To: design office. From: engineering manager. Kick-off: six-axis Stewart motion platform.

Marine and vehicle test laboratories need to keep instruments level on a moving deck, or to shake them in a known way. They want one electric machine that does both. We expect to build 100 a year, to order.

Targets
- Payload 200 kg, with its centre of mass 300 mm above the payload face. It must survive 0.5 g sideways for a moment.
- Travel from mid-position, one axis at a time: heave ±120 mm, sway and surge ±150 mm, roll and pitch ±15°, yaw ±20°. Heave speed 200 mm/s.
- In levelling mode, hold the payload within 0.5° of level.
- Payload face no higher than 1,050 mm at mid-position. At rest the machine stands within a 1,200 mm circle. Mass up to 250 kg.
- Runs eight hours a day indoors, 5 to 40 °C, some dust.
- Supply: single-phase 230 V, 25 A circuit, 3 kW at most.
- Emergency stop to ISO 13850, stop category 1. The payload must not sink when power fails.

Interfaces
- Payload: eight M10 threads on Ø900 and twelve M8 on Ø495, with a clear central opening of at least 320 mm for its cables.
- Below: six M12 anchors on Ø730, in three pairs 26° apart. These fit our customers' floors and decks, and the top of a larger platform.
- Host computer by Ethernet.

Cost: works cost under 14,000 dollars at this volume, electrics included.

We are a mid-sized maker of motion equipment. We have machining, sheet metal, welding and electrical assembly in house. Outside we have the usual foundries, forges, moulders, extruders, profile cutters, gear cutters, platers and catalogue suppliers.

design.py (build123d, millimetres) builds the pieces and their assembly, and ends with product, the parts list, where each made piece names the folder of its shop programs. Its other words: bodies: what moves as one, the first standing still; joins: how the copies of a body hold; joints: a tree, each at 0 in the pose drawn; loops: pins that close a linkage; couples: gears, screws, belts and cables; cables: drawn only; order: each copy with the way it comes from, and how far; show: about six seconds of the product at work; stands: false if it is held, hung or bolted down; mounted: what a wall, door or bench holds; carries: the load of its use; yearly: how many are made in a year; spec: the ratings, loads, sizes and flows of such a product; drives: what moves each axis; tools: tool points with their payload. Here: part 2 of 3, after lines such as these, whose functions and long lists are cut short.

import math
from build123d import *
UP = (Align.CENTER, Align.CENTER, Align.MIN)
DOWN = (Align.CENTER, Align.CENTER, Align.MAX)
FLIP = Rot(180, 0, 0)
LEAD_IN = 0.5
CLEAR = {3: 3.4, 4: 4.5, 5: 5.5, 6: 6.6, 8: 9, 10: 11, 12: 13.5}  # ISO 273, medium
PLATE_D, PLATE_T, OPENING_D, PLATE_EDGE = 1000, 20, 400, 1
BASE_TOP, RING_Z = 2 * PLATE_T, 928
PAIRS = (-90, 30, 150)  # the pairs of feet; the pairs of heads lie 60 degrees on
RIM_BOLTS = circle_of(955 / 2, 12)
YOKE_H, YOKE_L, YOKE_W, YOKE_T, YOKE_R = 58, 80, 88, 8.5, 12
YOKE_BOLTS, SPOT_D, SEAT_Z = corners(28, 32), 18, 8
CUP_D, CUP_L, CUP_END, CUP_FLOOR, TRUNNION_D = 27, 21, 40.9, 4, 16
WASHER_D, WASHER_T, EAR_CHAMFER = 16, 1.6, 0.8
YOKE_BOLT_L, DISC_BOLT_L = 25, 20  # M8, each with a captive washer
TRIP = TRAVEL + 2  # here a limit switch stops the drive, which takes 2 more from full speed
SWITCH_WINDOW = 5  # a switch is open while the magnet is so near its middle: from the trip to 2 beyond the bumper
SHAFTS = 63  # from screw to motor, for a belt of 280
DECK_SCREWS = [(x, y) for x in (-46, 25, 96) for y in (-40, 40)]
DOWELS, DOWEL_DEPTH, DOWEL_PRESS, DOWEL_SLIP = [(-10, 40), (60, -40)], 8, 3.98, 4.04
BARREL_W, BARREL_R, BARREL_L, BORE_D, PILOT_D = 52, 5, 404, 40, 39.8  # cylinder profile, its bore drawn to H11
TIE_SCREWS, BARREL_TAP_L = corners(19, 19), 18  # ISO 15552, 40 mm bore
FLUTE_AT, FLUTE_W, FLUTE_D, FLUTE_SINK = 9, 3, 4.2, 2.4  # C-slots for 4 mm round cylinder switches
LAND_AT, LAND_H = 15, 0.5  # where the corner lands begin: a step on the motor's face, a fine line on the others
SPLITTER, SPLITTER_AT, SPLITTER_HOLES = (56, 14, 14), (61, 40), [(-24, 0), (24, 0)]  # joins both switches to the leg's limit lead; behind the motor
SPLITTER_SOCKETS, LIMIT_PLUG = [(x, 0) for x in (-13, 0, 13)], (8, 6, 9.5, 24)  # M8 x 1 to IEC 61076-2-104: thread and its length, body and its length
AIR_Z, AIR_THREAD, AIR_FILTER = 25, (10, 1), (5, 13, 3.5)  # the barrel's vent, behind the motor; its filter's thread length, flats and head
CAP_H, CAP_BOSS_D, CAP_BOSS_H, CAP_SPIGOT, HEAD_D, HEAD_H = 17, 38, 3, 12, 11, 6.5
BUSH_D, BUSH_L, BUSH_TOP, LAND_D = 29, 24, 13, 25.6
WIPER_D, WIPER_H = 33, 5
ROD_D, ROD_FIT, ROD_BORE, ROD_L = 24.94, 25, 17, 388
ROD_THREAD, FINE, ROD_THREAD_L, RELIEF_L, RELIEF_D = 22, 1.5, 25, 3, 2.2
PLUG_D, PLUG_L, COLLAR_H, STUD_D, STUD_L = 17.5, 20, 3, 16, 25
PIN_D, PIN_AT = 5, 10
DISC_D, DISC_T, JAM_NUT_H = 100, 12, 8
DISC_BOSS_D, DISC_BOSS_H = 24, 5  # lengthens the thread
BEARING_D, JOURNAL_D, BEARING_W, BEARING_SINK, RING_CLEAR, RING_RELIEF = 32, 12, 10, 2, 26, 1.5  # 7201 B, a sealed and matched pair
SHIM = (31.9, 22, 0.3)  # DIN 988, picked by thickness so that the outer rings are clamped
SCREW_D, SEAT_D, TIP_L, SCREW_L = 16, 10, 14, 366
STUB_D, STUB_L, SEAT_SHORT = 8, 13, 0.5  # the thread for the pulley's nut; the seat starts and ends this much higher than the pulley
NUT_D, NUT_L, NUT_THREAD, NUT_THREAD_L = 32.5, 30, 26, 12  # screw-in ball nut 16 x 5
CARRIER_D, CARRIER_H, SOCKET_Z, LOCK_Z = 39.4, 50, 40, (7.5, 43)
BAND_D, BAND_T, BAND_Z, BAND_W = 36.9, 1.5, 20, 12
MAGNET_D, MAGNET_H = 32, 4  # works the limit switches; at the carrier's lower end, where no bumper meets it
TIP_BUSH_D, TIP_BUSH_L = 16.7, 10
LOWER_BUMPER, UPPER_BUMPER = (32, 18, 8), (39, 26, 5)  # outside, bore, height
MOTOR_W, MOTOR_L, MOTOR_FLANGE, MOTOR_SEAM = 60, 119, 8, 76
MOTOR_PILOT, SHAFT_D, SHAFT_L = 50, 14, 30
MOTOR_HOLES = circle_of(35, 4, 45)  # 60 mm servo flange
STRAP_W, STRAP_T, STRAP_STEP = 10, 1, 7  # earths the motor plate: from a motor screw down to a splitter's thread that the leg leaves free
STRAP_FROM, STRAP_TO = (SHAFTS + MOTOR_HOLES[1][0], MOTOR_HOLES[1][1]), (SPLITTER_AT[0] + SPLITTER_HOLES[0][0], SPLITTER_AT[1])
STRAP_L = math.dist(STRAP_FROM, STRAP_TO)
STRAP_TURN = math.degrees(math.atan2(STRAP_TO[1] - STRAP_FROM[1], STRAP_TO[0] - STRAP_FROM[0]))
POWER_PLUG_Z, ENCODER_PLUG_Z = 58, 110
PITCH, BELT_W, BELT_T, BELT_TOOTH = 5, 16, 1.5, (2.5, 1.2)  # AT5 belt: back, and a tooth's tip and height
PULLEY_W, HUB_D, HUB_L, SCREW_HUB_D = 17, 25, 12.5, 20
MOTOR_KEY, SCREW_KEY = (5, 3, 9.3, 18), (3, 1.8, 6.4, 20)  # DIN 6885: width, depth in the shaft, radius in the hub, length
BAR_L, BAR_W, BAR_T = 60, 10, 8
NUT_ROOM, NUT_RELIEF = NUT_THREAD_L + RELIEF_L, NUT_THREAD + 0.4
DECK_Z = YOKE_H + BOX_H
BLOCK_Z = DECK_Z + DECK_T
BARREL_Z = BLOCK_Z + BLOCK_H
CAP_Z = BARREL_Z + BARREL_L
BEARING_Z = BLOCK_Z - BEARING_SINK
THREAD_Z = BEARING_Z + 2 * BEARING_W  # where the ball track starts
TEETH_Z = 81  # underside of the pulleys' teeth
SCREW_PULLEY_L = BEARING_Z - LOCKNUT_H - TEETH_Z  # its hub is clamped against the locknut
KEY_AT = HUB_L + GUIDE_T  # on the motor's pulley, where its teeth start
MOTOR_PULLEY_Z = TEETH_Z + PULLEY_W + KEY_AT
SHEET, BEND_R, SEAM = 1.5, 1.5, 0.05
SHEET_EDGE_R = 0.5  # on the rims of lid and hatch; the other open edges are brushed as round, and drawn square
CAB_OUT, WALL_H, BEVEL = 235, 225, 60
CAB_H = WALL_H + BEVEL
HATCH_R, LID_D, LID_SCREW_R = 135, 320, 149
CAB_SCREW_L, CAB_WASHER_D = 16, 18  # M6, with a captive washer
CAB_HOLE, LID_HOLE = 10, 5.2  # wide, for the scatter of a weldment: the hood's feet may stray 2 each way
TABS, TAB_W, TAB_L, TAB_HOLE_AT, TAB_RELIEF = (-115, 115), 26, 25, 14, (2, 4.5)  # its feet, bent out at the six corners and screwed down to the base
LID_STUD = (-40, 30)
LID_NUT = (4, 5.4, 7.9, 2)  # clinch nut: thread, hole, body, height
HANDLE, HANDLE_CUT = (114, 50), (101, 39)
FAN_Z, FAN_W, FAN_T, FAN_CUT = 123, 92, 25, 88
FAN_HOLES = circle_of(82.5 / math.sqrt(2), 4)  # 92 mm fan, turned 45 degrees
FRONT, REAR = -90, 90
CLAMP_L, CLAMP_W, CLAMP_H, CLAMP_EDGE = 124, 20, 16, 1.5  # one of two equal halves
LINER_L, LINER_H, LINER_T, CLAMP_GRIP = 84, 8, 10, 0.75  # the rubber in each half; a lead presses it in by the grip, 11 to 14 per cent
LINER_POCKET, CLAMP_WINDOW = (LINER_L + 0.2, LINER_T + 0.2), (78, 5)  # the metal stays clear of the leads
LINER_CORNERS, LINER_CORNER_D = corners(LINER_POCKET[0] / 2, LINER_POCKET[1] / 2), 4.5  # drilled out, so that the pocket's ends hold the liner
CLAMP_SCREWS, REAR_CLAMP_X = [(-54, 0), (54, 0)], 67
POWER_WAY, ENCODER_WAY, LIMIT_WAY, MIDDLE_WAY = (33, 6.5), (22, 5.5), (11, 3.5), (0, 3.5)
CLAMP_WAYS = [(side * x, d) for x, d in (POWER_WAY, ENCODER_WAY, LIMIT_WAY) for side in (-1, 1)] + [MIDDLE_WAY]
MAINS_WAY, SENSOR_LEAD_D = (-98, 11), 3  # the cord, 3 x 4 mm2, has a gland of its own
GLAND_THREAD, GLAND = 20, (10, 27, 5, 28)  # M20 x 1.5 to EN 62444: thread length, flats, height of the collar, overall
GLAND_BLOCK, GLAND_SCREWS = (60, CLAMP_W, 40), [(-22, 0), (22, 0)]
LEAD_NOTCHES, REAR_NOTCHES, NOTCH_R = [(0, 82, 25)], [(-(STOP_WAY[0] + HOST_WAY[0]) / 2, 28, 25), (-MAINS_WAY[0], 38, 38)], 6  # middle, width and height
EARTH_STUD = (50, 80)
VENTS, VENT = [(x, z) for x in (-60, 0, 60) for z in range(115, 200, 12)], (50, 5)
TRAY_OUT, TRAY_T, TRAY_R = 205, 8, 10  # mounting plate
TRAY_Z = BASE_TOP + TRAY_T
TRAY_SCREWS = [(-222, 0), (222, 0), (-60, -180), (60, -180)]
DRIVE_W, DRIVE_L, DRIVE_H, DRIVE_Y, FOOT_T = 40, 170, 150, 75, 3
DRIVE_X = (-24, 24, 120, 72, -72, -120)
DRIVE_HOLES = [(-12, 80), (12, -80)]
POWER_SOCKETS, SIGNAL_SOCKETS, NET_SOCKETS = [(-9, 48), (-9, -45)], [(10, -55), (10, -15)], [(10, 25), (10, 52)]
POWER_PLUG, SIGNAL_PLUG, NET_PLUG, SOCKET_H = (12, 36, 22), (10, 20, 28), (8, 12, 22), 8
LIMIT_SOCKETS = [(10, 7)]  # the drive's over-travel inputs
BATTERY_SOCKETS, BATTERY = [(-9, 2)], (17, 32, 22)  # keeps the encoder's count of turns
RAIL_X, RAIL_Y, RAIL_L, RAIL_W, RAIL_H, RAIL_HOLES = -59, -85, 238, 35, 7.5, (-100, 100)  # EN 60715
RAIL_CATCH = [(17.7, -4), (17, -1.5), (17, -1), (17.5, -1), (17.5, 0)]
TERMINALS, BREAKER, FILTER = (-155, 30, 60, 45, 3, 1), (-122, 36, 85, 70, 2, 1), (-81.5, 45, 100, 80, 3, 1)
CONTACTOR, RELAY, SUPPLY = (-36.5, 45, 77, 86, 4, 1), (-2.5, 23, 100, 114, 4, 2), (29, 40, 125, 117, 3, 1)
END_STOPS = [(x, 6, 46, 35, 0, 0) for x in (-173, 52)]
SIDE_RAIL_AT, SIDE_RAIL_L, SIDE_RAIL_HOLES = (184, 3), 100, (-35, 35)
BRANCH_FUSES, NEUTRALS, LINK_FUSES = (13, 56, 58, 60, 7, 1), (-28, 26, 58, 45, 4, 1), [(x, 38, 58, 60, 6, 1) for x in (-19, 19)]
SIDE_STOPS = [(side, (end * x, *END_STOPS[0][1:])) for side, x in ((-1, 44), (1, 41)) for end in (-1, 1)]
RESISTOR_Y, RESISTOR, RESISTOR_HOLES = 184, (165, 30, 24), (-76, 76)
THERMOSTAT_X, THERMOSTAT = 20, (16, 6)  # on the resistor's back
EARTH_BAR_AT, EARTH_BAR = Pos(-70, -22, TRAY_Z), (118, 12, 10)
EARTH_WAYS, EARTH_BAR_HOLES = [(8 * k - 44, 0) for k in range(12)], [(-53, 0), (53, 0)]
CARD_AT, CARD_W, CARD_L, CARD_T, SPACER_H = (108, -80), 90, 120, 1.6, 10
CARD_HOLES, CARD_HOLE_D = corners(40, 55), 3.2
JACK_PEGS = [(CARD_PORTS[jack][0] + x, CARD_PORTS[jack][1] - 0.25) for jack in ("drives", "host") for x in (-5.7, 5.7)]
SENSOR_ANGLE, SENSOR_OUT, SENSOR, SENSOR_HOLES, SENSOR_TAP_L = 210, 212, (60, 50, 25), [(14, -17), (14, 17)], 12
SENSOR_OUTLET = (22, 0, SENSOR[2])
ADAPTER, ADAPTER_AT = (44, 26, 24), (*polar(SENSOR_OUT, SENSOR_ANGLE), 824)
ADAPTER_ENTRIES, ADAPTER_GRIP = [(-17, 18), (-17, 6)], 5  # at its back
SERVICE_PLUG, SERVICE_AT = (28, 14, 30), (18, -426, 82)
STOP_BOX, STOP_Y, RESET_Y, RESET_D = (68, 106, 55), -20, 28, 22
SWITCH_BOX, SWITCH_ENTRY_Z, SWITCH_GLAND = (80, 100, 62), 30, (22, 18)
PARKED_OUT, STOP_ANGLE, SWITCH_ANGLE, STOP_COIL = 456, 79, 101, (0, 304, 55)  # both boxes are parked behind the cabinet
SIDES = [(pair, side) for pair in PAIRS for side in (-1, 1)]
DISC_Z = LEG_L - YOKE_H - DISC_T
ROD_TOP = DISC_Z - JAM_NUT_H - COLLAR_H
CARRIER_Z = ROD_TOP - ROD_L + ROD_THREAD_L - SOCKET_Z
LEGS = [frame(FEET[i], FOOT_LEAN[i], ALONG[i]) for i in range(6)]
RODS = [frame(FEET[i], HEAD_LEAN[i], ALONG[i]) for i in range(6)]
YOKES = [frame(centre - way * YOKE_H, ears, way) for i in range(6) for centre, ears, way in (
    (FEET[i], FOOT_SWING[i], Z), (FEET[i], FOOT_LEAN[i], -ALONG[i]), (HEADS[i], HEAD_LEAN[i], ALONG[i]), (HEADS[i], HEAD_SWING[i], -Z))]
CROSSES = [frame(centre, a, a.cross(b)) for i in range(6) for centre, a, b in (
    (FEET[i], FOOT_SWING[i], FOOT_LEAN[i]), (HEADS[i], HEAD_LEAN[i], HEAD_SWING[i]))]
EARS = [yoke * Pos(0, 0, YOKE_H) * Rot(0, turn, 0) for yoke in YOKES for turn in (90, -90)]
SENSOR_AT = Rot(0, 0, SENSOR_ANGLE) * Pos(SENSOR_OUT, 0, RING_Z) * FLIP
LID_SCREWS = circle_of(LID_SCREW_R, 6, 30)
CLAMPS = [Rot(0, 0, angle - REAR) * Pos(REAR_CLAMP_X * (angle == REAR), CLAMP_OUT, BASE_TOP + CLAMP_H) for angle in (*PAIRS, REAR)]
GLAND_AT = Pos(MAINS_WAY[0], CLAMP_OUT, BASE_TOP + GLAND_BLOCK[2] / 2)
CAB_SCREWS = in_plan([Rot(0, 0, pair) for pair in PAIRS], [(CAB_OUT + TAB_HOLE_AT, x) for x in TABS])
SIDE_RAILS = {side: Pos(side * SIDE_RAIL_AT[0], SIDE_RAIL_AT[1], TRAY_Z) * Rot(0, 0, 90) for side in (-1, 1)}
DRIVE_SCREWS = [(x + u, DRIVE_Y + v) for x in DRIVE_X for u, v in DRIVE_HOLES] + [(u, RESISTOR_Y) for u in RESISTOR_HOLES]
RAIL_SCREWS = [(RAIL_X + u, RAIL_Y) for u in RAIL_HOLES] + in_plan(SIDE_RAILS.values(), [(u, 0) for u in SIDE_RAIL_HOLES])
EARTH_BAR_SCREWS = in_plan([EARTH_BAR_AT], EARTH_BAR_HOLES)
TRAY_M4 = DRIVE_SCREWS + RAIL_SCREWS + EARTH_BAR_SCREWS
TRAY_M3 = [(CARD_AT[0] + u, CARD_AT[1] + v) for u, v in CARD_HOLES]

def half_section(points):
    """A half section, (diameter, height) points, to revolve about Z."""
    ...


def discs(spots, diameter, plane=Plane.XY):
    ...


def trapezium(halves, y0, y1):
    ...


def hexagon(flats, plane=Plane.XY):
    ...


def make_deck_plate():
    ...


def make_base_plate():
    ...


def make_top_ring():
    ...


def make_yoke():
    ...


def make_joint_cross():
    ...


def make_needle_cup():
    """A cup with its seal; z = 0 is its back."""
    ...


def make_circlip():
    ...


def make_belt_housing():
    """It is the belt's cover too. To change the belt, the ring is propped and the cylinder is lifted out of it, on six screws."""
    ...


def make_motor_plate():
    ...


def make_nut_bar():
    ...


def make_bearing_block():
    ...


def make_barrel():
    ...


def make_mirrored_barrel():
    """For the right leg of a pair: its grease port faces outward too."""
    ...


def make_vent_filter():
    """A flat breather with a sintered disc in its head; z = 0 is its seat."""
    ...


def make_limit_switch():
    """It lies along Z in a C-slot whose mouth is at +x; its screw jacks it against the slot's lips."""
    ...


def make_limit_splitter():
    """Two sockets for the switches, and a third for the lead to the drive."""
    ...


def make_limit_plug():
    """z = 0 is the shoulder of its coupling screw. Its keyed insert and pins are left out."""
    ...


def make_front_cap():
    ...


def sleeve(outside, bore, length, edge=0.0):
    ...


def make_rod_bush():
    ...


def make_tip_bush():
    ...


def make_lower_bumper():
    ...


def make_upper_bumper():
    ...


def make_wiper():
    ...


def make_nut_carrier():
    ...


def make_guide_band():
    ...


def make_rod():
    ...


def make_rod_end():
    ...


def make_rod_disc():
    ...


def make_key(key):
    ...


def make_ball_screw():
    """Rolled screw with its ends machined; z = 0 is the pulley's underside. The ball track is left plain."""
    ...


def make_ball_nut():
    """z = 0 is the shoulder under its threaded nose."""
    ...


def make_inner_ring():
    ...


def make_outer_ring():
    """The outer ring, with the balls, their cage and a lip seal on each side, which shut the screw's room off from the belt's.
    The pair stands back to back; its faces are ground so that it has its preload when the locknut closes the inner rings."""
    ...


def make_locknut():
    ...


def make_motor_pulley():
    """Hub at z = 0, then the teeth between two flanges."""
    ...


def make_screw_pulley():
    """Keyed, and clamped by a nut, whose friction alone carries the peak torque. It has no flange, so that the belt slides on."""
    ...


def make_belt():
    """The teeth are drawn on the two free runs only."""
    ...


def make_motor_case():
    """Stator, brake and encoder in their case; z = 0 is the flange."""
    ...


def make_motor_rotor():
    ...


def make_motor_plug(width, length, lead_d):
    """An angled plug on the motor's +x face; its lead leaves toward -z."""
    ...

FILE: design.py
def make_earth_strap():
    """Copper braid between two pressed eyes; x = 0 is the motor's screw, z = 0 the motor plate."""
    top, end = MOTOR_FLANGE + STRAP_T, STRAP_L + 4
    with BuildPart() as strap:
        with BuildSketch(Plane.XZ):
            Polygon((0, MOTOR_FLANGE), (STRAP_STEP, MOTOR_FLANGE), (STRAP_STEP, 0), (end, 0), (end, STRAP_T),
                    (STRAP_STEP + STRAP_T, STRAP_T), (STRAP_STEP + STRAP_T, top), (0, top), align=None)
        extrude(amount=STRAP_W / 2, both=True)
        with Locations((0, 0, MOTOR_FLANGE)):
            Cylinder(STRAP_W / 2, STRAP_T, align=UP)
        extrude(discs([(0, 0)], CLEAR[5]), top, mode=Mode.SUBTRACT)
        extrude(discs([(STRAP_L, 0)], CLEAR[3]), STRAP_T, mode=Mode.SUBTRACT)
    return strap.part


# Cabinet; a panel stands at -y, about the cabinet's centre
OUTER_R = BEND_R + SHEET
SETBACK = OUTER_R * math.tan(math.radians(22.5))
WALL_L = WALL_H - SETBACK
SLOPE_L = BEVEL * math.sqrt(2) - 2 * SETBACK
TOP_OUT = CAB_OUT - BEVEL - SETBACK
WALL = Plane((0, -CAB_OUT, 0), x_dir=(1, 0, 0), z_dir=(0, -1, 0))
SLOPE = Plane((0, BEVEL / 2 - CAB_OUT, WALL_H + BEVEL / 2), x_dir=(1, 0, 0), z_dir=(0, -1, 1))


def half_width(out):
    """Half of a panel's width where its inside lies so far from the cabinet's centre."""
    return out * math.tan(math.radians(30)) - SEAM


WALL_HALF = half_width(CAB_OUT - SHEET)
SLOPE_HALF = half_width(CAB_OUT - OUTER_R + BEND_R / math.sqrt(2)), half_width(TOP_OUT + BEND_R / math.sqrt(2))
HATCH_OUT = HATCH_R * math.cos(math.radians(30))
TOP_HALF = half_width(TOP_OUT), half_width(HATCH_OUT)


def bend_section(centre, start, angle):
    with BuildSketch(Plane.YZ) as sketch:
        with BuildLine():
            inner, outer = CenterArc(centre, BEND_R, start, angle), CenterArc(centre, OUTER_R, start, angle)
            Line(inner @ 0, outer @ 0)
            Line(inner @ 1, outer @ 1)
        make_face()
    return sketch.sketch


def panel(holes=(), notches=(), vents=(), tabs=(), handle=False):
    """Feet, wall, slope and top, bent from one blank. holes: (x, z, diameter) in the wall."""
    with BuildPart() as foot:
        extrude(bend_section((-CAB_OUT - BEND_R, OUTER_R), -90, 90), TAB_W / 2, both=True)
        with Locations((0, -CAB_OUT - BEND_R)):
            Box(TAB_W, TAB_L - BEND_R, SHEET, align=(Align.CENTER, Align.MAX, Align.MIN))
        extrude(discs([(0, -CAB_OUT - TAB_HOLE_AT)], CAB_HOLE), SHEET, mode=Mode.SUBTRACT)
    with BuildPart() as part:
        with BuildSketch(WALL):
            Polygon(*trapezium((WALL_HALF, WALL_HALF), 0, WALL_L), align=None)
            for x, width, height in notches:
                with Locations((x, 0)):
                    RectangleRounded(width, 2 * height, NOTCH_R, mode=Mode.SUBTRACT)
            for x in tabs:
                with Locations((x, 0)):
                    Rectangle(TAB_W, 2 * OUTER_R, mode=Mode.SUBTRACT)
                    with GridLocations(TAB_W + TAB_RELIEF[0], 0, 2, 1):
                        Rectangle(TAB_RELIEF[0], 2 * TAB_RELIEF[1], mode=Mode.SUBTRACT)
            for x, z, diameter in holes:
                with Locations((x, z)):
                    Circle(diameter / 2, mode=Mode.SUBTRACT)
            if vents:
                with Locations(*vents):
                    SlotOverall(*VENT, mode=Mode.SUBTRACT)
        extrude(amount=-SHEET)
        with BuildSketch(SLOPE):
            Polygon(*trapezium(SLOPE_HALF, -SLOPE_L / 2, SLOPE_L / 2), align=None)
            if handle:
                RectangleRounded(*HANDLE_CUT, 2, mode=Mode.SUBTRACT)
        extrude(amount=-SHEET)
        with BuildSketch(Plane.XY.offset(CAB_H)):
            Polygon(*trapezium(TOP_HALF, -TOP_OUT, -HATCH_OUT), align=None)
            Circle(HATCH_R, mode=Mode.SUBTRACT)
            with Locations((0, -LID_SCREW_R)):
                Circle(LID_NUT[1] / 2, mode=Mode.SUBTRACT)
        extrude(amount=-SHEET)
        for centre, start, half in (((OUTER_R - CAB_OUT, WALL_L), 135, SLOPE_HALF[0]), ((-TOP_OUT, CAB_H - OUTER_R), 90, TOP_HALF[0])):
            extrude(bend_section(centre, start, 45), half, both=True)
        for x in tabs:
            with Locations((x, 0)):
                add(foot.part)
        fillet(part.edges().filter_by(GeomType.CIRCLE).filter_by(lambda e: abs(e.radius - HATCH_R) < 0.01), SHEET_EDGE_R)
    return part.part


FRONT_HOLES = [(0, FAN_Z, FAN_CUT)] + [(x, FAN_Z + z, CLEAR[4]) for x, z in FAN_HOLES]
REAR_HOLES = [(*EARTH_STUD, 5)]


def make_front_panel():
    return panel(FRONT_HOLES, LEAD_NOTCHES, tabs=TABS, handle=True)


def make_rear_panel():
    return panel(REAR_HOLES, REAR_NOTCHES, VENTS, handle=True)


def make_entry_panel():
    return panel(notches=LEAD_NOTCHES, tabs=TABS)


def make_side_panel():
    return panel()


def make_lid():
    with BuildPart() as lid:
        Cylinder(LID_D / 2, SHEET, align=UP)
        fillet(lid.edges().filter_by(GeomType.CIRCLE), SHEET_EDGE_R)
        extrude(discs(LID_SCREWS, LID_HOLE), SHEET, mode=Mode.SUBTRACT)
        extrude(discs([LID_STUD], 5), SHEET, mode=Mode.SUBTRACT)
    return lid.part


def make_cable_clamp():
    """One half; z = 0 is the split. Ready-made leads are laid in with their plugs on."""
    with BuildPart() as clamp:
        Box(CLAMP_L, CLAMP_W, CLAMP_H, align=UP)
        chamfer(clamp.edges().group_by(Axis.Z)[-1], CLAMP_EDGE)
        with BuildSketch():
            Rectangle(*LINER_POCKET)
        extrude(amount=LINER_H, mode=Mode.SUBTRACT)
        chamfer(clamp.faces().sort_by(Axis.Z)[0].inner_wires()[0].edges(), LEAD_IN)
        extrude(discs(LINER_CORNERS, LINER_CORNER_D), LINER_H, mode=Mode.SUBTRACT)
        Box(CLAMP_WINDOW[0], CLAMP_W, CLAMP_WINDOW[1], align=UP, mode=Mode.SUBTRACT)
        extrude(discs(CLAMP_SCREWS, CLEAR[6]), CLAMP_H, mode=Mode.SUBTRACT)
    return clamp.part


def make_clamp_liner():
    """Cut from rubber sheet; y = 0 is the split."""
    with BuildPart() as liner:
        with BuildSketch():
            Rectangle(LINER_L, LINER_H, align=(Align.CENTER, Align.MIN))
            for x, diameter in CLAMP_WAYS:
                with Locations((x, -CLAMP_GRIP)):
                    Circle(diameter / 2, mode=Mode.SUBTRACT)
        extrude(amount=LINER_T)
    return liner.part


def make_gland_block():
    """The gland is tightened on the cord before the block is screwed down."""
    with BuildPart() as block:
        Box(*GLAND_BLOCK)
        chamfer(block.edges().group_by(Axis.Z)[-1], CLAMP_EDGE)
        extrude(discs([(0, 0)], GLAND_THREAD, Plane.XZ), CLAMP_W, both=True, mode=Mode.SUBTRACT)
        with Locations(*GLAND_SCREWS):
            Hole(CLEAR[6] / 2)
    return block.part


def make_cord_gland():
    """Body and cap nut, with the seal drawn closed on the cord; z = 0 is its seat."""
    length, flats, collar, top = GLAND
    with BuildPart() as gland:
        revolve(half_section([(15, -length), (GLAND_THREAD - 2, -length), (GLAND_THREAD, 1 - length), (GLAND_THREAD, 0), (flats - 3, 0), (flats - 3, top - 10), (flats - 1, top - 10),
                              (flats - 2, top - 4), (flats - 9, top), (MAINS_WAY[1], top), (MAINS_WAY[1], top - 12), (15, top - 12)]), Axis.Z)
        add(make_nut(GLAND_THREAD, flats, collar))
        with Locations((0, 0, 2 * collar)):
            add(make_nut(GLAND_THREAD, flats, 2 * collar))
    return gland.part


def make_mounting_plate():
    with BuildPart() as plate:
        extrude(hexagon(2 * TRAY_OUT), TRAY_T)
        fillet(plate.edges().filter_by(Axis.Z), TRAY_R)
        for spots, diameter in ((TRAY_SCREWS, CLEAR[6]), (TRAY_M4, 4), (TRAY_M3, 3)):
            extrude(discs(spots, diameter), TRAY_T, mode=Mode.SUBTRACT)
    return plate.part


def make_control_card():
    with BuildPart() as card:
        Box(CARD_W, CARD_L, CARD_T, align=UP)
        extrude(discs(CARD_HOLES + JACK_PEGS, CARD_HOLE_D), CARD_T, mode=Mode.SUBTRACT)
    return card.part


# Bought parts of the cabinet
def barbs(width):
    """Two catches behind the sheet, on a body so wide."""
    with BuildSketch(Plane.YZ) as sketch:
        for side in (-1, 1):
            Polygon(*[(side * width / 2, -SHEET - 0.05), (side * (width / 2 + 0.9), -SHEET - 0.05), (side * width / 2, -6)][::-side], align=None)
    return sketch.sketch


def make_handle():
    """A flush pull that snaps into 1.5 mm sheet; z = 0 is the sheet's outside."""
    length, width = HANDLE_CUT[0] - 0.6, HANDLE_CUT[1] - 0.6
    with BuildPart() as handle:
        with BuildSketch():
            RectangleRounded(*HANDLE, 3)
        extrude(amount=2.5)
        chamfer(handle.edges().group_by(Axis.Z)[-1], 1)
        with BuildSketch():
            RectangleRounded(length, width, 2)
        extrude(amount=-22)
        with BuildSketch(Plane.XY.offset(2.5)):
            RectangleRounded(length - 3, width - 3, 2)
        with BuildSketch(Plane.XY.offset(-8)):
            RectangleRounded(length - 18, width - 10, 3)
        loft(mode=Mode.SUBTRACT)
        with BuildSketch(Plane.XY.offset(-8)):
            RectangleRounded(length - 3, width - 3, 1)
        extrude(amount=-12.5, mode=Mode.SUBTRACT)
        extrude(barbs(width), 15, both=True)
    return handle.part


def make_main_switch():
    """A rotary isolator in its own box: the cord's gland at -x, the supply's at +y, and a padlock hole in the handle."""
    length, width, height = SWITCH_BOX
    with BuildPart() as switch:
        Box(*SWITCH_BOX, align=UP)
        fillet(switch.edges().filter_by(Axis.Z), 6)
        with Locations((0, 0, height)):
            Cylinder(30, 8, align=UP)
            Box(12, 52, 28, align=UP)
        extrude(discs([(16, height + 17)], 8, Plane.YZ), length, both=True, mode=Mode.SUBTRACT)
        for wall in (Plane.YZ.offset(-length / 2), Plane.XZ.offset(-width / 2)):
            extrude(discs([(0, SWITCH_ENTRY_Z)], SWITCH_GLAND[0], wall), -SWITCH_GLAND[1])
            extrude(discs([(0, SWITCH_ENTRY_Z)], MAINS_WAY[1], wall), -SWITCH_GLAND[1], mode=Mode.SUBTRACT)
    return switch.part


def make_fan():
    with BuildPart() as fan:
        with BuildSketch():
            RectangleRounded(FAN_W, FAN_W, 5, rotation=45)
            Circle(FAN_CUT / 2, mode=Mode.SUBTRACT)
            Circle(17)
        extrude(amount=FAN_T)
        for turn in (0, 90):
            Box(FAN_W, 3, 2, rotation=(0, 0, 45 + turn), align=UP)
        with Locations(*[Rot(0, 0, k * 360 / 7) * Pos(29, 0, FAN_T / 2 + 1) * Rot(55, 0, 0) for k in range(7)]):
            Box(27, 20, 1.2)
        extrude(discs(FAN_HOLES, CLEAR[4]), FAN_T, mode=Mode.SUBTRACT)
    return fan.part


def make_fan_guard():
    with BuildPart() as guard:
        with BuildSketch():
            for turn in (0, 90):
                Rectangle(2 * FAN_HOLES[0][0], 3.2, rotation=turn)
            with Locations(*FAN_HOLES):
                Circle(4.5)
                Circle(CLEAR[4] / 2, mode=Mode.SUBTRACT)
        extrude(amount=1.6)
        with Locations((0, 0, 2.2)):
            for radius in range(8, 49, 8):
                Torus(radius, 0.9)
    return guard.part


def make_servo_drive():
    with BuildPart() as drive:
        Box(DRIVE_W, DRIVE_L, FOOT_T, align=UP)
        Box(DRIVE_W, DRIVE_L - 20, DRIVE_H, align=UP)
        with Locations(*[(DRIVE_W / 2, 0, z) for z in range(12, 80, 10)]):  # heat sink
            Box(24, DRIVE_L, 7, mode=Mode.SUBTRACT)
        extrude(discs(DRIVE_HOLES, CLEAR[4]), FOOT_T, mode=Mode.SUBTRACT)
        for sockets, (width, length, height) in ((POWER_SOCKETS, POWER_PLUG), (SIGNAL_SOCKETS, SIGNAL_PLUG), (NET_SOCKETS + LIMIT_SOCKETS, NET_PLUG), (BATTERY_SOCKETS, BATTERY)):
            with Locations(*[(x, y, DRIVE_H) for x, y in sockets]):
                add(make_plug((width, length, SOCKET_H), -SOCKET_H), mode=Mode.SUBTRACT)
    return drive.part


def make_plug(size, z=0):
    """A plug that is keyed by one cut corner."""
    with BuildPart(mode=Mode.PRIVATE) as plug:
        with Locations((0, 0, z)):
            Box(*size, align=UP)
        chamfer(plug.edges().filter_by(Axis.Z).sort_by(Axis((0, 0, 0), (1, 1, 0)))[-1], 2)
    return plug.part


def make_rail(length, holes):
    with BuildPart() as rail:
        with BuildSketch(Plane.YZ):
            Polygon((-13.5, 0), (13.5, 0), (13.5, RAIL_H - 1), (RAIL_W / 2, RAIL_H - 1), (RAIL_W / 2, RAIL_H), (12.5, RAIL_H), (12.5, 1), (-12.5, 1), (-12.5, RAIL_H),
                    (-RAIL_W / 2, RAIL_H), (-RAIL_W / 2, RAIL_H - 1), (-13.5, RAIL_H - 1), align=None)
        extrude(amount=length / 2, both=True)
        extrude(discs([(x, 0) for x in holes], CLEAR[4]), 1, mode=Mode.SUBTRACT)
    return rail.part


def terminal_spots(device):
    """The wire entries on a rail device's two shoulders: the -y row, then the +y row; a second tier lies on its top."""
    x, width, length, height, count, tiers = device
    return [((k - (count - 1) / 2) * width / (count + 0.2), side * (length / 2 - 7 - 14 * tier), height - 12 + 12 * tier)
            for tier in range(tiers) for side in (-1, 1) for k in range(count)]


def make_rail_device(device):
    """A case that clips on the rail; z = 0 is the rail's face."""
    x, width, length, height, count, tiers = device
    with BuildPart() as case:
        with BuildSketch(Plane.YZ):
            with Locations((0, -4)):
                Rectangle(length, height - 8, align=(Align.CENTER, Align.MIN))
                Rectangle(length - 28, height + 4, align=(Align.CENTER, Align.MIN))
            Polygon(*[(side * y, z) for side in (1, -1) for y, z in RAIL_CATCH[::side]], align=None, mode=Mode.SUBTRACT)
            with Locations((-RAIL_W / 2 - 2, -4), (RAIL_W / 2 + 2, -4)):  # frees the catches
                Rectangle(1.5, 16, align=(Align.CENTER, Align.MIN), mode=Mode.SUBTRACT)
        extrude(amount=width / 2, both=True)
        if count:
            with Locations(*terminal_spots(device)):
                Hole(2.5, 6)
            with Locations((0, 0, height)):  # lever, window or label field
                Box(width - 8, 10, 3, align=UP)
    return case.part


def make_fuse_terminals(device):
    """A row of terminals, bridged on one side; each of the last six has a fuse in a hinged carrier."""
    x, width, length, height, count, tiers = device
    case = make_rail_device(device)
    with BuildPart() as row:
        add(case)
        with Locations(*[(u, 0, height) for u, v, z in terminal_spots(device)[-6:]]):
            Box(5, length - 28, 12, align=UP)
    return row.part


def make_resistor():
    length, width, height = RESISTOR
    with BuildPart() as resistor:
        Box(length, width, FOOT_T, align=UP)
        Box(length - 28, width, height, align=UP)
        with Locations(*[(0, y, height) for y in (-9, -3, 3, 9)]):
            Box(length, 3, 6, mode=Mode.SUBTRACT)
        with Locations((THERMOSTAT_X, 0, height)):
            Cylinder(THERMOSTAT[0] / 2, 2 * THERMOSTAT[1])
        extrude(discs([(x, 0) for x in RESISTOR_HOLES], CLEAR[4]), FOOT_T, mode=Mode.SUBTRACT)
    return resistor.part


def make_earth_bar():
    """One way for each protective conductor; its own screws earth the mounting plate."""
    with BuildPart() as bar:
        Box(*EARTH_BAR, align=UP)
        with Locations(*[(x, y, EARTH_BAR[2]) for x, y in EARTH_WAYS]):
            Hole(2.5, 6)
        extrude(discs(EARTH_BAR_HOLES, CLEAR[4]), EARTH_BAR[2], mode=Mode.SUBTRACT)
    return bar.part


def make_sensor():
    with BuildPart() as sensor:
        Box(*SENSOR, align=UP)
        chamfer(sensor.edges().filter_by(Axis.Z), 5)
        with Locations(*[(x, y, SENSOR[2]) for x, y in SENSOR_HOLES]):
            CounterBoreHole(CLEAR[4] / 2, 4, 8)
        with Locations(SENSOR_OUTLET):
            Cylinder(4, 5, align=UP)
    return sensor.part


def make_lead_adapter():
    with BuildPart() as adapter:
        Box(*ADAPTER, align=UP)
        fillet(adapter.edges().filter_by(Axis.X), 2)
        extrude(discs(ADAPTER_ENTRIES, 3, Plane.XZ.offset(ADAPTER_GRIP)), -ADAPTER[1], mode=Mode.SUBTRACT)
    return adapter.part


def make_service_plug():
    """A five-way terminal plug; its lead enters along x."""
    length, width, height = SERVICE_PLUG
    with BuildPart() as plug:
        Box(length, width, height)
        with Locations((-length / 2, -width / 2, 0)):
            Box(length, 8, height, mode=Mode.SUBTRACT)
        extrude(discs([(7, 5.08 * k) for k in range(-2, 3)], 3.6, Plane.XZ.offset(width / 2)), -3, mode=Mode.SUBTRACT)
        extrude(discs([(2, 0)], MIDDLE_WAY[1], Plane.YZ.offset(-length / 2)), length - 4, mode=Mode.SUBTRACT)
    return plug.part


def make_stop_button():
    """The operator's box, with the mushroom, a collar for the reset button, and a socket for the switch on the fence's gate."""
    with BuildPart() as mushroom:
        revolve(half_section([(0, 0), (24, 0), (24, 17), (40, 17), (40, 25), (30, 30), (0, 31)]), Axis.Z)
    with BuildPart() as button:
        Box(*STOP_BOX, align=UP)
        fillet(button.edges().filter_by(Axis.Z), 6)
        with Locations((0, STOP_Y, STOP_BOX[2])):
            add(mushroom.part)
        with Locations((0, RESET_Y, STOP_BOX[2])):
            Cylinder(RESET_D / 2 + 3.5, 10, align=UP)
            Cylinder(RESET_D / 2, 10, align=UP, mode=Mode.SUBTRACT)
        end = Plane.XZ.offset(STOP_BOX[1] / 2)
        extrude(discs([(0, STOP_BOX[2] / 2)], 16, end), 12)
        extrude(discs([(0, STOP_BOX[2] / 2)], 12, end.offset(3)), 9, mode=Mode.SUBTRACT)
    return button.part


def make_reset_button():
    with BuildPart() as button:
        Cylinder(RESET_D / 2 - 0.2, 9, align=UP)
        chamfer(button.edges().sort_by(Axis.Z)[-1], 1)
    return button.part


def make_ring_lug(hole):
    with BuildPart() as lug:
        with BuildSketch():
            Circle(hole)
            Rectangle(16, 5, align=(Align.MIN, Align.CENTER))
            Circle(hole / 2 + 0.15, mode=Mode.SUBTRACT)
        extrude(amount=1)
        with Locations((13, 0)):
            Box(6, 5, 5, align=UP)
    return lug.part


# Standard parts
def make_cap_screw(d, length):
    head, key = {3: (5.5, 2.5), 4: (7, 3), 5: (8.5, 4), 6: (10, 5), 8: (13, 6), 10: (16, 8)}[d]
    with BuildPart() as screw:
        revolve(half_section([(0, -length), (0.8 * d, -length), (d, 0.1 * d - length), (d, 0), (head, 0), (head, 0.9 * d), (head - 0.2 * d, d), (0, d)]), Axis.Z)
        extrude(hexagon(key, Plane.XY.offset(d)), -0.55 * d, mode=Mode.SUBTRACT)
    return screw.part


def make_washer_bolt(d, length, washer_d):
    """z = 0 is the underside of its captive washer."""
    screw = make_cap_screw(d, length)
    with BuildPart() as bolt:
        Cylinder(washer_d / 2, WASHER_T, align=UP)
        with Locations((0, 0, WASHER_T)):
            add(screw)
    return bolt.part


def make_button_screw(d, length):
    with BuildPart() as screw:
        revolve(half_section([(0, -length), (d, -length), (d, 0), (1.9 * d, 0), (1.9 * d, 0.08 * d), (1.6 * d, 0.3 * d), (0.9 * d, 0.55 * d), (0, 0.55 * d)]), Axis.Z)
        extrude(hexagon(0.6 * d, Plane.XY.offset(0.55 * d)), -0.35 * d, mode=Mode.SUBTRACT)
    return screw.part


def make_countersunk_screw(d, length):
    with BuildPart() as screw:
        revolve(half_section([(0, -length), (d, -length), (d, -0.62 * d), (2.24 * d, 0), (0, 0)]), Axis.Z)
        extrude(hexagon(0.6 * d), -0.4 * d, mode=Mode.SUBTRACT)
    return screw.part


def make_set_screw(d, length):
    with BuildPart() as screw:
        revolve(half_section([(0, -length), (0.78 * d, -length), (d, 0.12 * d - length), (d, 0), (0, 0)]), Axis.Z)
        extrude(hexagon(d / 2), -d / 2, mode=Mode.SUBTRACT)
    return screw.part

def make_nut(d, flats, height):
    with BuildPart(mode=Mode.PRIVATE) as nut:
        extrude(hexagon(flats), height)
        revolve(half_section([(d, 0), (flats, 0), (1.2 * flats, 0.06 * flats), (1.2 * flats, height - 0.06 * flats), (flats, height), (d, height)]), Axis.Z, mode=Mode.INTERSECT)
    return nut.part


def make_lock_nut(d, flats, height, overall):
    with BuildPart() as nut:
        add(make_nut(d, flats, height))
        revolve(half_section([(d, height), (0.94 * flats, height), (0.8 * flats, overall), (d, overall)]), Axis.Z)
    return nut.part


def make_pin(d, length):
    with BuildPart() as pin:
        Cylinder(d / 2, length, align=UP)
        chamfer(pin.edges().filter_by(GeomType.CIRCLE), 0.1 * d)
    return pin.part


def make_spring_washer():
    with BuildPart() as washer:
        add(sleeve(18.1, 10.2, 2.2))
        with Locations((7, 0)):
            Box(6, 1, 2.2, align=UP, mode=Mode.SUBTRACT)
    return washer.part


def make_e_clip():
    with BuildPart() as clip:
        with BuildSketch():
            Circle(7)
            Circle(3.5, mode=Mode.SUBTRACT)
            Rectangle(8, 5.8, align=(Align.MIN, Align.CENTER), mode=Mode.SUBTRACT)
        extrude(amount=0.9)
    return clip.part


def make_clinch_nut(d, shank, body, height):
    with BuildPart() as nut:
        revolve(half_section([(d, -0.9), (shank, -0.9), (shank, 0), (body, 0), (body, height), (d, height)]), Axis.Z)
    return nut.part


def make_spacer():
    with BuildPart() as spacer:
        extrude(hexagon(5.5), SPACER_H)
        Cylinder(1.5, 6, align=DOWN)
        extrude(discs([(0, 0)], 3, Plane.XY.offset(SPACER_H)), -7, mode=Mode.SUBTRACT)
    return spacer.part


# Where the rest lies
def on_legs(*places):
    return [leg * place for leg in LEGS for place in places]


def on_rods(*places):
    return [rod * place for rod in RODS for place in places]


def at(spots, z, turn=Rot()):
    return [Pos(x, y, z) * turn for x, y in spots]


def bolts_of(yokes, z):
    return [yoke * place for yoke in yokes for place in at(YOKE_BOLTS, z)]


def face(angle):
    """The place of the cabinet panel that looks toward angle."""
    return Pos(0, 0, BASE_TOP) * Rot(0, 0, angle + 90)


def in_wall(angle, spots, z=0, turn=Rot()):
    return [face(angle) * WALL.location * place for place in at(spots, z, turn)]


TO_X, TO_Y = Rot(0, 90, 0), Rot(-90, 0, 0)
BARRELS = on_legs(Pos(0, 0, BARREL_Z))
GREASE_PLUGS = [barrel * Pos(0, -side * BARREL_W / 2, BARREL_L / 2) * Rot(side * 90, 0, 0) for barrel, (pair, side) in zip(BARRELS, SIDES)]
MOTOR = Pos(SHAFTS, 0, BLOCK_Z)
MOTOR_PULLEY, SCREW_PULLEY = Pos(SHAFTS, 0, MOTOR_PULLEY_Z) * FLIP, Pos(0, 0, TEETH_Z)
CARRIER = Pos(0, 0, CARRIER_Z)
# lower and upper limit switch of each leg: where they lie across the leg, and their heights
SWITCH_SPOTS = [(way_up * FLUTE_AT, BARREL_W / 2 - FLUTE_SINK, CARRIER_Z + MAGNET_H / 2 + way_up * (TRIP + SWITCH_WINDOW)) for way_up in (-1, 1)]
LIMITS = [leg * Pos(x, side * y, z) * Rot(0, 0, side * 90) for leg, (pair, side) in zip(LEGS, SIDES) for x, y, z in SWITCH_SPOTS]
SPLITTERS = [leg * Pos(SPLITTER_AT[0], side * SPLITTER_AT[1], BLOCK_Z) for leg, (pair, side) in zip(LEGS, SIDES)]
STRAPS = [leg * Pos(STRAP_FROM[0], -side * STRAP_FROM[1], BLOCK_Z) * Rot(0, 0, -side * STRAP_TURN) for leg, (pair, side) in zip(LEGS, SIDES)]
# one motor screw a leg stands on the strap's eye
MOTOR_SCREWS = [leg * MOTOR * Pos(x, y, MOTOR_FLANGE + STRAP_T * (x < 0 and y * side < 0)) for leg, (pair, side) in zip(LEGS, SIDES) for x, y in MOTOR_HOLES]
DRIVES = [Pos(x, DRIVE_Y, TRAY_Z) for x in DRIVE_X]
ON_RAIL = lambda device: Pos(device[0], RAIL_Y, TRAY_Z + RAIL_H)
ON_SIDE_RAIL = lambda side, device: SIDE_RAILS[side] * Pos(device[0], 0, RAIL_H)
CARD = Pos(*CARD_AT, TRAY_Z + SPACER_H) * Rot(0, 0, 180)
FAN_SPOTS = [(x, FAN_Z + z) for x, z in FAN_HOLES]
STUD = in_wall(REAR, [EARTH_STUD], 0, FLIP)[0]
WALL_LUG = STUD * Pos(0, 0, SHEET) * Rot(0, 0, -90)
STOP_AT, SWITCH_AT = (Rot(0, 0, angle) * Pos(PARKED_OUT, 0, BASE_TOP) for angle in (STOP_ANGLE, SWITCH_ANGLE))
LID_Z = BASE_TOP + CAB_H
STUDS = [STUD, Pos(*LID_STUD, LID_Z + SHEET) * FLIP]
LID_LUG = STUDS[1] * Pos(0, 0, SHEET)

if __name__ == "__main__":
    yoke, cross, cup, circlip = make_yoke(), make_joint_cross(), make_needle_cup(), make_circlip()
    housing, motor_plate, nut_bar, block = make_belt_housing(), make_motor_plate(), make_nut_bar(), make_bearing_block()
    barrel, mirrored_barrel, cap, rod_bush, wiper = make_barrel(), make_mirrored_barrel(), make_front_cap(), make_rod_bush(), make_wiper()
    vent_filter, splitter, limit_plug = make_vent_filter(), make_limit_splitter(), make_limit_plug()
    lower_bumper, upper_bumper, tip_bush, e_clip = make_lower_bumper(), make_upper_bumper(), make_tip_bush(), make_e_clip()
    carrier, band, rod, rod_end, disc = make_nut_carrier(), make_guide_band(), make_rod(), make_rod_end(), make_rod_disc()
    ball_screw, ball_nut, inner_ring, outer_ring, locknut = make_ball_screw(), make_ball_nut(), make_inner_ring(), make_outer_ring(), make_locknut()
    motor_pulley, screw_pulley, belt = make_motor_pulley(), make_screw_pulley(), make_belt()
    case, rotor, motor_key, screw_key = make_motor_case(), make_motor_rotor(), make_key(MOTOR_KEY), make_key(SCREW_KEY)
    motor_plug, encoder_plug = make_motor_plug(24, 24, 6.5), make_motor_plug(20, 16, 5.5)
    magnet, jam_nut = sleeve(CARRIER_D - 0.4, MAGNET_D + 0.1, MAGNET_H - 0.2), make_nut(STUD_D, 24, JAM_NUT_H)
    limit_switch, shim, end_stop, pulley_nut = make_limit_switch(), sleeve(*SHIM), make_rail_device(END_STOPS[0]), make_lock_nut(STUB_D, 13, 6.8, 9.2)
    stud, earth_lug, earth_nut, earth_strap = make_pin(5, 12), make_ring_lug(5), make_lock_nut(5, 8, 4.7, 6.2), make_earth_strap()
    entry_panel, side_panel, handle, drive = make_entry_panel(), make_side_panel(), make_handle(), make_servo_drive()
    power_plug, signal_plug, net_plug, battery = make_plug(POWER_PLUG), make_plug(SIGNAL_PLUG), make_plug(NET_PLUG), make_plug(BATTERY)
    bolt = {size: make_cap_screw(*size) for size in ((10, 40), (6, 55), (6, 45), (6, 25), (6, 20), (5, 25), (4, 35), (4, 25), (4, 16), (4, 10), (4, 8), (3, 20), (3, 6))}
    yoke_bolt, disc_bolt = make_washer_bolt(8, YOKE_BOLT_L, WASHER_D), make_washer_bolt(8, DISC_BOLT_L, WASHER_D)
    washer_8, washer_10, spring_washer = sleeve(WASHER_D, 8.4, WASHER_T), sleeve(20, 10.5, 2), make_spring_washer()
    plate_screw, grease_plug, lid_screw = make_countersunk_screw(5, 16), make_button_screw(5, 5), make_button_screw(4, 8)
    set_screw, dowel, rod_pin, spacer = make_set_screw(4, 5), make_pin(4, 14), make_pin(PIN_D, 24), make_spacer()
    lid_nut, fan_nut = make_clinch_nut(*LID_NUT), make_lock_nut(4, 7, 3.2, 5)
    clamp, liner, cabinet_screw = make_cable_clamp(), make_clamp_liner(), make_washer_bolt(6, CAB_SCREW_L, CAB_WASHER_D)
    side_rail, link_fuses = make_rail(SIDE_RAIL_L, SIDE_RAIL_HOLES), make_fuse_terminals(LINK_FUSES[0])
    assembly = Compound(children=[
        Pos(0, 0, 0) * make_deck_plate(),  # Deck plate-1
        Pos(0, 0, PLATE_T) * make_base_plate(),  # Base plate-1
        Pos(0, 0, RING_Z) * make_top_ring(),  # Top ring-1
        *[place * washer_10 for place in at(RIM_BOLTS, BASE_TOP)],  # Rim washer
        *[place * spring_washer for place in at(RIM_BOLTS, BASE_TOP + 2)],  # Lock washer
        *[place * bolt[10, 40] for place in at(RIM_BOLTS, BASE_TOP + 4.2)],  # Rim bolt
        *[place * yoke for place in YOKES],  # Yoke
        *[place * cross for place in CROSSES],  # Joint cross
        *[ear * Pos(0, 0, CUP_END) * cup for ear in EARS],  # Needle cup
        *[ear * Pos(0, 0, CUP_END) * circlip for ear in EARS],  # Circlip
        *[place * yoke_bolt for place in bolts_of([y for k, y in enumerate(YOKES) if k % 4 != 2], SEAT_Z)],  # Yoke bolt
        *[place * disc_bolt for place in bolts_of(YOKES[2::4], SEAT_Z)],  # Disc bolt
        *[place * housing for place in on_legs(Pos(0, 0, YOKE_H))],  # Belt housing
        *[place * dowel for place in on_legs(*at(DOWELS, DECK_Z - 7))],  # Dowel
        *[place * motor_plate for place in on_legs(Pos(0, 0, DECK_Z))],  # Motor plate
        *[place * plate_screw for place in on_legs(*at(DECK_SCREWS, BLOCK_Z))],  # Plate screw
        *[place * block for place in on_legs(Pos(0, 0, BLOCK_Z))],  # Bearing block
        *[place * bolt[6, 45] for place in on_legs(*at(TIE_SCREWS, DECK_Z, FLIP))],  # Block screw
        *[place * outer_ring for place in on_legs(Pos(0, 0, BEARING_Z + BEARING_W), Pos(0, 0, BEARING_Z))],  # Bearing outer ring
        *[place * inner_ring for place in on_legs(Pos(0, 0, BEARING_Z + BEARING_W), Pos(0, 0, BEARING_Z))],  # Bearing inner ring
        *[place * shim for place in on_legs(Pos(0, 0, THREAD_Z))],  # Bearing shim
        *[place * locknut for place in on_legs(Pos(0, 0, BEARING_Z))],  # Locknut
        *[place * lower_bumper for place in on_legs(Pos(0, 0, BARREL_Z))],  # Lower bumper
        *[place * barrel for place in BARRELS[0::2]],  # Barrel
        *[place * mirrored_barrel for place in BARRELS[1::2]],  # Mirrored barrel
        *[place * grease_plug for place in GREASE_PLUGS],  # Grease plug
        *[place * Pos(BARREL_W / 2 - LAND_H, 0, AIR_Z) * TO_X * vent_filter for place in BARRELS],  # Vent filter
        *[place * limit_switch for place in LIMITS],  # Limit switch
        *[place * splitter for place in SPLITTERS],  # Limit splitter
        *[place * spot * bolt[3, 20] for place in SPLITTERS for spot in at(SPLITTER_HOLES, SPLITTER[2])],  # Splitter screw
        *[place * spot * limit_plug for place in SPLITTERS for spot in at(SPLITTER_SOCKETS, SPLITTER[2])],  # Limit plug
        *[place * cap for place in on_legs(Pos(0, 0, CAP_Z))],  # Front cap
        *[place * bolt[6, 25] for place in on_legs(*at(TIE_SCREWS, CAP_Z + CAP_H - HEAD_H))],  # Cap screw
        *[place * rod_bush for place in on_legs(Pos(0, 0, CAP_Z + BUSH_TOP - BUSH_L))],  # Rod bush
        *[place * wiper for place in on_legs(Pos(0, 0, CAP_Z + CAP_H + CAP_BOSS_H - WIPER_H))],  # Wiper
        *[place * upper_bumper for place in on_legs(Pos(0, 0, CAP_Z - CAP_SPIGOT - UPPER_BUMPER[2]))],  # Upper bumper
        *[place * ball_screw for place in on_legs(SCREW_PULLEY)],  # Ball screw
        *[place * tip_bush for place in on_legs(Pos(0, 0, THREAD_Z + SCREW_L))],  # Tip bush
        *[place * e_clip for place in on_legs(Pos(0, 0, THREAD_Z + SCREW_L + TIP_BUSH_L + 0.1))],  # Tip clip
        *[place * ball_nut for place in on_rods(CARRIER)],  # Ball nut
        *[place * carrier for place in on_rods(CARRIER)],  # Nut carrier
        *[place * band for place in on_rods(CARRIER * Pos(0, 0, BAND_Z + 0.1))],  # Guide band
        *[place * magnet for place in on_rods(CARRIER * Pos(0, 0, MAGNET_H) * FLIP)],  # Magnet
        *[place * set_screw for place in on_rods(*[CARRIER * Pos(d / 2 + 5, 0, z) * TO_X for d, z in zip((NUT_THREAD, ROD_D), LOCK_Z)])],  # Carrier set screw
        *[place * rod for place in on_rods(Pos(0, 0, ROD_TOP - ROD_L))],  # Rod
        *[place * rod_end for place in on_rods(Pos(0, 0, ROD_TOP))],  # Rod end
        *[place * rod_pin for place in on_rods(Pos(-12, 0, ROD_TOP - PIN_AT) * TO_X)],  # Rod pin
        *[place * jam_nut for place in on_rods(Pos(0, 0, DISC_Z - JAM_NUT_H))],  # Jam nut
        *[place * disc for place in on_rods(Pos(0, 0, DISC_Z))],  # Rod disc
        *[place * case for place in on_legs(MOTOR)],  # Motor case
        *[place * rotor for place in on_legs(MOTOR)],  # Motor rotor
        *[place * motor_plug for place in on_legs(MOTOR * Pos(MOTOR_W / 2, 0, POWER_PLUG_Z))],  # Motor plug
        *[place * encoder_plug for place in on_legs(MOTOR * Pos(MOTOR_W / 2, 0, ENCODER_PLUG_Z))],  # Encoder plug
        *[place * bolt[5, 25] for place in MOTOR_SCREWS],  # Motor screw
        *[place * earth_strap for place in STRAPS],  # Earth strap
        *[place * Pos(STRAP_L, 0, STRAP_T) * bolt[3, 6] for place in STRAPS],  # Strap screw
        *[place * nut_bar for place in on_legs(*at([(SHAFTS, y) for x, y in MOTOR_HOLES[1:3]], DECK_Z - BAR_T))],  # Nut bar
        *[place * motor_pulley for place in on_legs(MOTOR_PULLEY)],  # Motor pulley
        *[place * screw_pulley for place in on_legs(SCREW_PULLEY)],  # Screw pulley
        *[place * motor_key for place in on_legs(MOTOR_PULLEY * Pos(SHAFT_D / 2 - MOTOR_KEY[1], 0, KEY_AT))],  # Motor key
        *[place * screw_key for place in on_legs(SCREW_PULLEY * Pos(SEAT_D / 2 - SCREW_KEY[1], 0, SCREW_PULLEY_L / 2))],  # Screw key
        *[place * Rot(90, 0, 0) * set_screw for place in on_legs(MOTOR_PULLEY * Pos(0, -SHAFT_D / 2 - 5, HUB_L / 2))],  # Pulley set screw
        *[place * washer_8 for place in on_legs(SCREW_PULLEY * FLIP)],  # Pulley washer
        *[place * pulley_nut for place in on_legs(SCREW_PULLEY * FLIP * Pos(0, 0, WASHER_T))],  # Pulley nut
        *[place * belt for place in on_legs(Pos(0, 0, TEETH_Z + (PULLEY_W - BELT_W) / 2))],  # Belt
        face(FRONT) * make_front_panel(),  # Front panel-1
        face(REAR) * make_rear_panel(),  # Rear panel-1
        *[face(angle) * entry_panel for angle in PAIRS[1:]],  # Entry panel
        *[face(angle) * side_panel for angle in (-30, 210)],  # Side panel
        *[place * turn * clamp for place in CLAMPS for turn in (FLIP, Rot())],  # Cable clamp
        *[place * turn * Pos(0, LINER_T / 2) * Rot(90, 0, 0) * liner for place in CLAMPS for turn in (FLIP, Rot())],  # Clamp liner
        *[place * spot * bolt[6, 45] for place in CLAMPS for spot in at(CLAMP_SCREWS, CLAMP_H)],  # Clamp screw
        GLAND_AT * make_gland_block(),  # Gland block-1
        GLAND_AT * Pos(0, CLAMP_W / 2) * TO_Y * make_cord_gland(),  # Cord gland-1
        *[GLAND_AT * spot * bolt[6, 55] for spot in at(GLAND_SCREWS, GLAND_BLOCK[2] / 2)],  # Gland screw
        *[place * cabinet_screw for place in at(CAB_SCREWS, BASE_TOP + SHEET)],  # Cabinet screw
        *[place * lid_nut for place in at(LID_SCREWS, LID_Z - SHEET, FLIP)],  # Lid nut
        Pos(0, 0, LID_Z) * make_lid(),  # Lid-1
        *[place * lid_screw for place in at(LID_SCREWS, LID_Z + SHEET)],  # Lid screw
        *[face(angle) * SLOPE.location * handle for angle in (FRONT, REAR)],  # Handle
        in_wall(FRONT, [(0, FAN_Z)], -SHEET, FLIP)[0] * make_fan(),  # Fan-1
        in_wall(FRONT, [(0, FAN_Z)])[0] * make_fan_guard(),  # Fan guard-1
        *[place * bolt[4, 35] for place in in_wall(FRONT, FAN_SPOTS, 1.6)],  # Fan screw
        *[place * fan_nut for place in in_wall(FRONT, FAN_SPOTS, -SHEET - FAN_T, FLIP)],  # Fan nut
        *[place * stud for place in STUDS],  # Earth stud
        *[place * earth_lug for place in (WALL_LUG, LID_LUG)],  # Earth lug
        *[place * Pos(0, 0, SHEET + 1) * earth_nut for place in STUDS],  # Earth nut
        Pos(0, 0, BASE_TOP) * make_mounting_plate(),  # Mounting plate-1
        *[place * bolt[6, 20] for place in at(TRAY_SCREWS, TRAY_Z)],  # Mounting screw
        *[place * drive for place in DRIVES],  # Servo drive
        *[place * spot * power_plug for place in DRIVES for spot in at(POWER_SOCKETS, DRIVE_H - SOCKET_H)],  # Power plug
        *[place * spot * signal_plug for place in DRIVES for spot in at(SIGNAL_SOCKETS, DRIVE_H - SOCKET_H)],  # Signal plug
        *[place * spot * net_plug for place in DRIVES for spot in at(NET_SOCKETS, DRIVE_H - SOCKET_H)],  # Bus plug
        *[place * spot * net_plug for place in DRIVES for spot in at(LIMIT_SOCKETS, DRIVE_H - SOCKET_H)],  # Input plug
        *[place * spot * battery for place in DRIVES for spot in at(BATTERY_SOCKETS, DRIVE_H - SOCKET_H)],  # Encoder battery
        Pos(0, RESISTOR_Y, TRAY_Z) * make_resistor(),  # Braking resistor-1
        *[place * bolt[4, 10] for place in at(DRIVE_SCREWS, TRAY_Z + FOOT_T)],  # Drive screw
        Pos(RAIL_X, RAIL_Y, TRAY_Z) * make_rail(RAIL_L, RAIL_HOLES),  # Rail-1
        *[place * side_rail for place in SIDE_RAILS.values()],  # Side rail
        *[place * bolt[4, 8] for place in at(RAIL_SCREWS, TRAY_Z + 1)],  # Rail screw
        EARTH_BAR_AT * make_earth_bar(),  # Earth bar-1
        *[place * bolt[4, 16] for place in at(EARTH_BAR_SCREWS, TRAY_Z + EARTH_BAR[2])],  # Earth bar screw
        ON_RAIL(TERMINALS) * make_rail_device(TERMINALS),  # Mains terminals-1
        ON_RAIL(BREAKER) * make_rail_device(BREAKER),  # Breaker-1
        ON_RAIL(FILTER) * make_rail_device(FILTER),  # Mains filter-1
        ON_RAIL(CONTACTOR) * make_rail_device(CONTACTOR),  # Contactor-1
        ON_RAIL(RELAY) * make_rail_device(RELAY),  # Safety relay-1
        ON_RAIL(SUPPLY) * make_rail_device(SUPPLY),  # Power supply-1
        ON_SIDE_RAIL(-1, BRANCH_FUSES) * make_fuse_terminals(BRANCH_FUSES),  # Branch fuses-1
        ON_SIDE_RAIL(-1, NEUTRALS) * make_rail_device(NEUTRALS),  # Neutral terminals-1
        *[ON_SIDE_RAIL(1, pole) * link_fuses for pole in LINK_FUSES],  # Link fuses
        *[place * end_stop for place in [*map(ON_RAIL, END_STOPS), *[ON_SIDE_RAIL(*stop) for stop in SIDE_STOPS]]],  # End stop
        *[place * spacer for place in at(TRAY_M3, TRAY_Z)],  # Spacer
        CARD * make_control_card(),  # Control card-1
        *[place * bolt[3, 6] for place in at(TRAY_M3, TRAY_Z + SPACER_H + CARD_T)],  # Card screw
        SENSOR_AT * make_sensor(),  # Tilt sensor-1
        *[SENSOR_AT * place * bolt[4, 25] for place in at(SENSOR_HOLES, SENSOR[2] - 8)],  # Sensor screw
        Pos(*ADAPTER_AT) * make_lead_adapter(),  # Lead adapter-1
        Pos(*SERVICE_AT) * make_service_plug(),  # Service plug-1
        STOP_AT * make_stop_button(),  # Stop button-1
        STOP_AT * Pos(0, RESET_Y, STOP_BOX[2]) * make_reset_button(),  # Reset button-1
        SWITCH_AT * make_main_switch(),  # Main switch-1
    ])


# The product
def copies(name, count=1, leg=0):
    """The names of one leg's copies of a piece."""
    return [f"{name}-{leg * count + k + 1}" for k in range(count)]


def of_leg(i, counts):
    return [copy for name, count in counts.items() for copy in copies(name, count, i)]


def barrel_of(i):
    return f"{('Barrel', 'Mirrored barrel')[i % 2]}-{i // 2 + 1}"


def bearings_of(k):
    """Yoke k with its cups and circlips."""
    return of_leg(k, {"Yoke": 1, "Needle cup": 2, "Circlip": 2})


def yoke_bolts(k):
    return copies("Disc bolt", 4, k // 4) if k % 4 == 2 else copies("Yoke bolt", 4, k - (k + 1) // 4)


def yoke_set(k):
    return bearings_of(k) + yoke_bolts(k)


def made(material, finish):
    return {"material": material, "finish": finish}


def bought(name, finish="zinc steel", **more):
    return {"bought": name, "finish": finish, **more}


def thread(male, d, pitch, z0, z1):
    return {"male": male, "d": d, "pitch": pitch, "from": [0, 0, z0], "to": [0, 0, z1]}


ALUMINIUM, BLACK, ANODISED, DARK, STEEL = "aluminium 6061-T6", "#1b1b1e paint", "black anodised", "blackened steel", "hardened steel"
KIT = "universal joint cross kit 27 x 81.8"
BEARING = "sealed angular contact ball bearing 7201 B 2RS, 12 x 32 x 10, of a matched back-to-back pair (DB) with 300 N of preload"
BALL_SCREW = "ball screw 16 x 5, C7, with screw-in nut M26x1.5 and machined ends"
SERVO = "AC servo motor 230 V 400 W 1.27 Nm 3000 rpm, 6000 at most, 60 mm frame, 24 V 1.3 Nm brake, multi-turn absolute encoder (23 bits a turn, 16 of turns), with plugs"
AMPLIFIER = "EtherCAT servo drive 230 V 400 W, 3.4 A in, 2.8 A out, 10 A peak, with DC link terminals, safe torque off, 24 V 1 A brake output, alarm contact, limit inputs, plug set and 3.6 V encoder battery"
STATION = "hand-held box 24 V with two-channel emergency stop button, reset button and M12 socket for a gate switch"
PIECES = {
    "Deck plate": made(ALUMINIUM, BLACK), "Base plate": made(ALUMINIUM, BLACK), "Top ring": made(ALUMINIUM, BLACK),
    # the yokes are GE240, normalised: an arm bears 70 MPa at the rated force and 210 at the peak, with the joint at its full angle
    "Yoke": made("cast steel", BLACK), "Belt housing": made(ALUMINIUM, ANODISED), "Motor plate": made(ALUMINIUM, ANODISED),
    "Cable clamp": made(ALUMINIUM, ANODISED), "Nut bar": made("mild steel S235", "zinc steel"), "Bearing block": made(ALUMINIUM, ANODISED), "Front cap": made(ALUMINIUM, ANODISED),
    "Barrel": made("aluminium 6063-T6", "aluminium"), "Mirrored barrel": made("aluminium 6063-T6", "aluminium"),
    "Clamp liner": made("rubber EPDM", "black rubber"), "Gland block": made(ALUMINIUM, ANODISED), "Rod bush": made("phosphor bronze", "bronze"), "Tip bush": made("acetal (POM)", "white plastic"),
    "Lower bumper": made("rubber NBR", "black rubber"), "Upper bumper": made("rubber NBR", "black rubber"),
    "Nut carrier": {**made(ALUMINIUM, "aluminium"), "threads": [thread(False, NUT_THREAD, FINE, 0, NUT_THREAD_L), thread(False, ROD_THREAD, FINE, NUT_ROOM, SOCKET_Z)]},
    "Rod": {**made("steel C45", "chrome"), "threads": [thread(True, ROD_THREAD, FINE, 0, ROD_THREAD_L - RELIEF_L)]},
    "Rod end": {**made("steel C45", "zinc steel"), "threads": [thread(True, STUD_D, FINE, COLLAR_H + RELIEF_L, COLLAR_H + STUD_L)]},
    "Rod disc": {**made("steel C45", "nickel"), "threads": [thread(False, STUD_D, FINE, 0, DISC_T + DISC_BOSS_H)]},
    "Front panel": made("steel DC01", BLACK), "Rear panel": made("steel DC01", BLACK), "Entry panel": made("steel DC01", BLACK),
    "Side panel": made("steel DC01", BLACK), "Lid": made("steel DC01", BLACK), "Mounting plate": made(ALUMINIUM, "aluminium"),
    "Control card": made("FR4", "green plastic"),
    "Joint cross": bought(KIT, DARK, material=STEEL), "Needle cup": bought(KIT, DARK, material=STEEL),
    "Circlip": bought("selective circlip for a 27 cup, form DIN472, 1.1 to 1.3 thick", DARK, material="spring steel", flexible=True),
    "Rim washer": bought("ISO7089 M10"), "Lock washer": bought("DIN127 B10 lock washer", material="spring steel"), "Rim bolt": bought("ISO4762 M10x40"),
    **{name: bought(f"socket cap screw M8 x {length}, 8.8, with captive washer (ISO 10644)", material="bolt steel 23MnB4", threads=[thread(True, 8, 1.25, 0, WASHER_T - length)])
       for name, length in (("Yoke bolt", YOKE_BOLT_L), ("Disc bolt", DISC_BOLT_L))},
    "Pulley washer": bought("ISO7089 M8"), "Pulley nut": bought("ISO7040 M8"), "Bearing shim": bought("DIN988 22x32x0.3 shim", "steel", material="steel"),
    "Dowel": bought("ISO2338 4x14"), "Rod pin": bought("ISO2338 5x24", DARK), "Plate screw": bought("ISO10642 M5x16", DARK),
    "Block screw": bought("ISO4762 M6x45", DARK), "Cap screw": bought("ISO4762 M6x25", DARK), "Grease plug": bought("ISO7380 M5x5"),
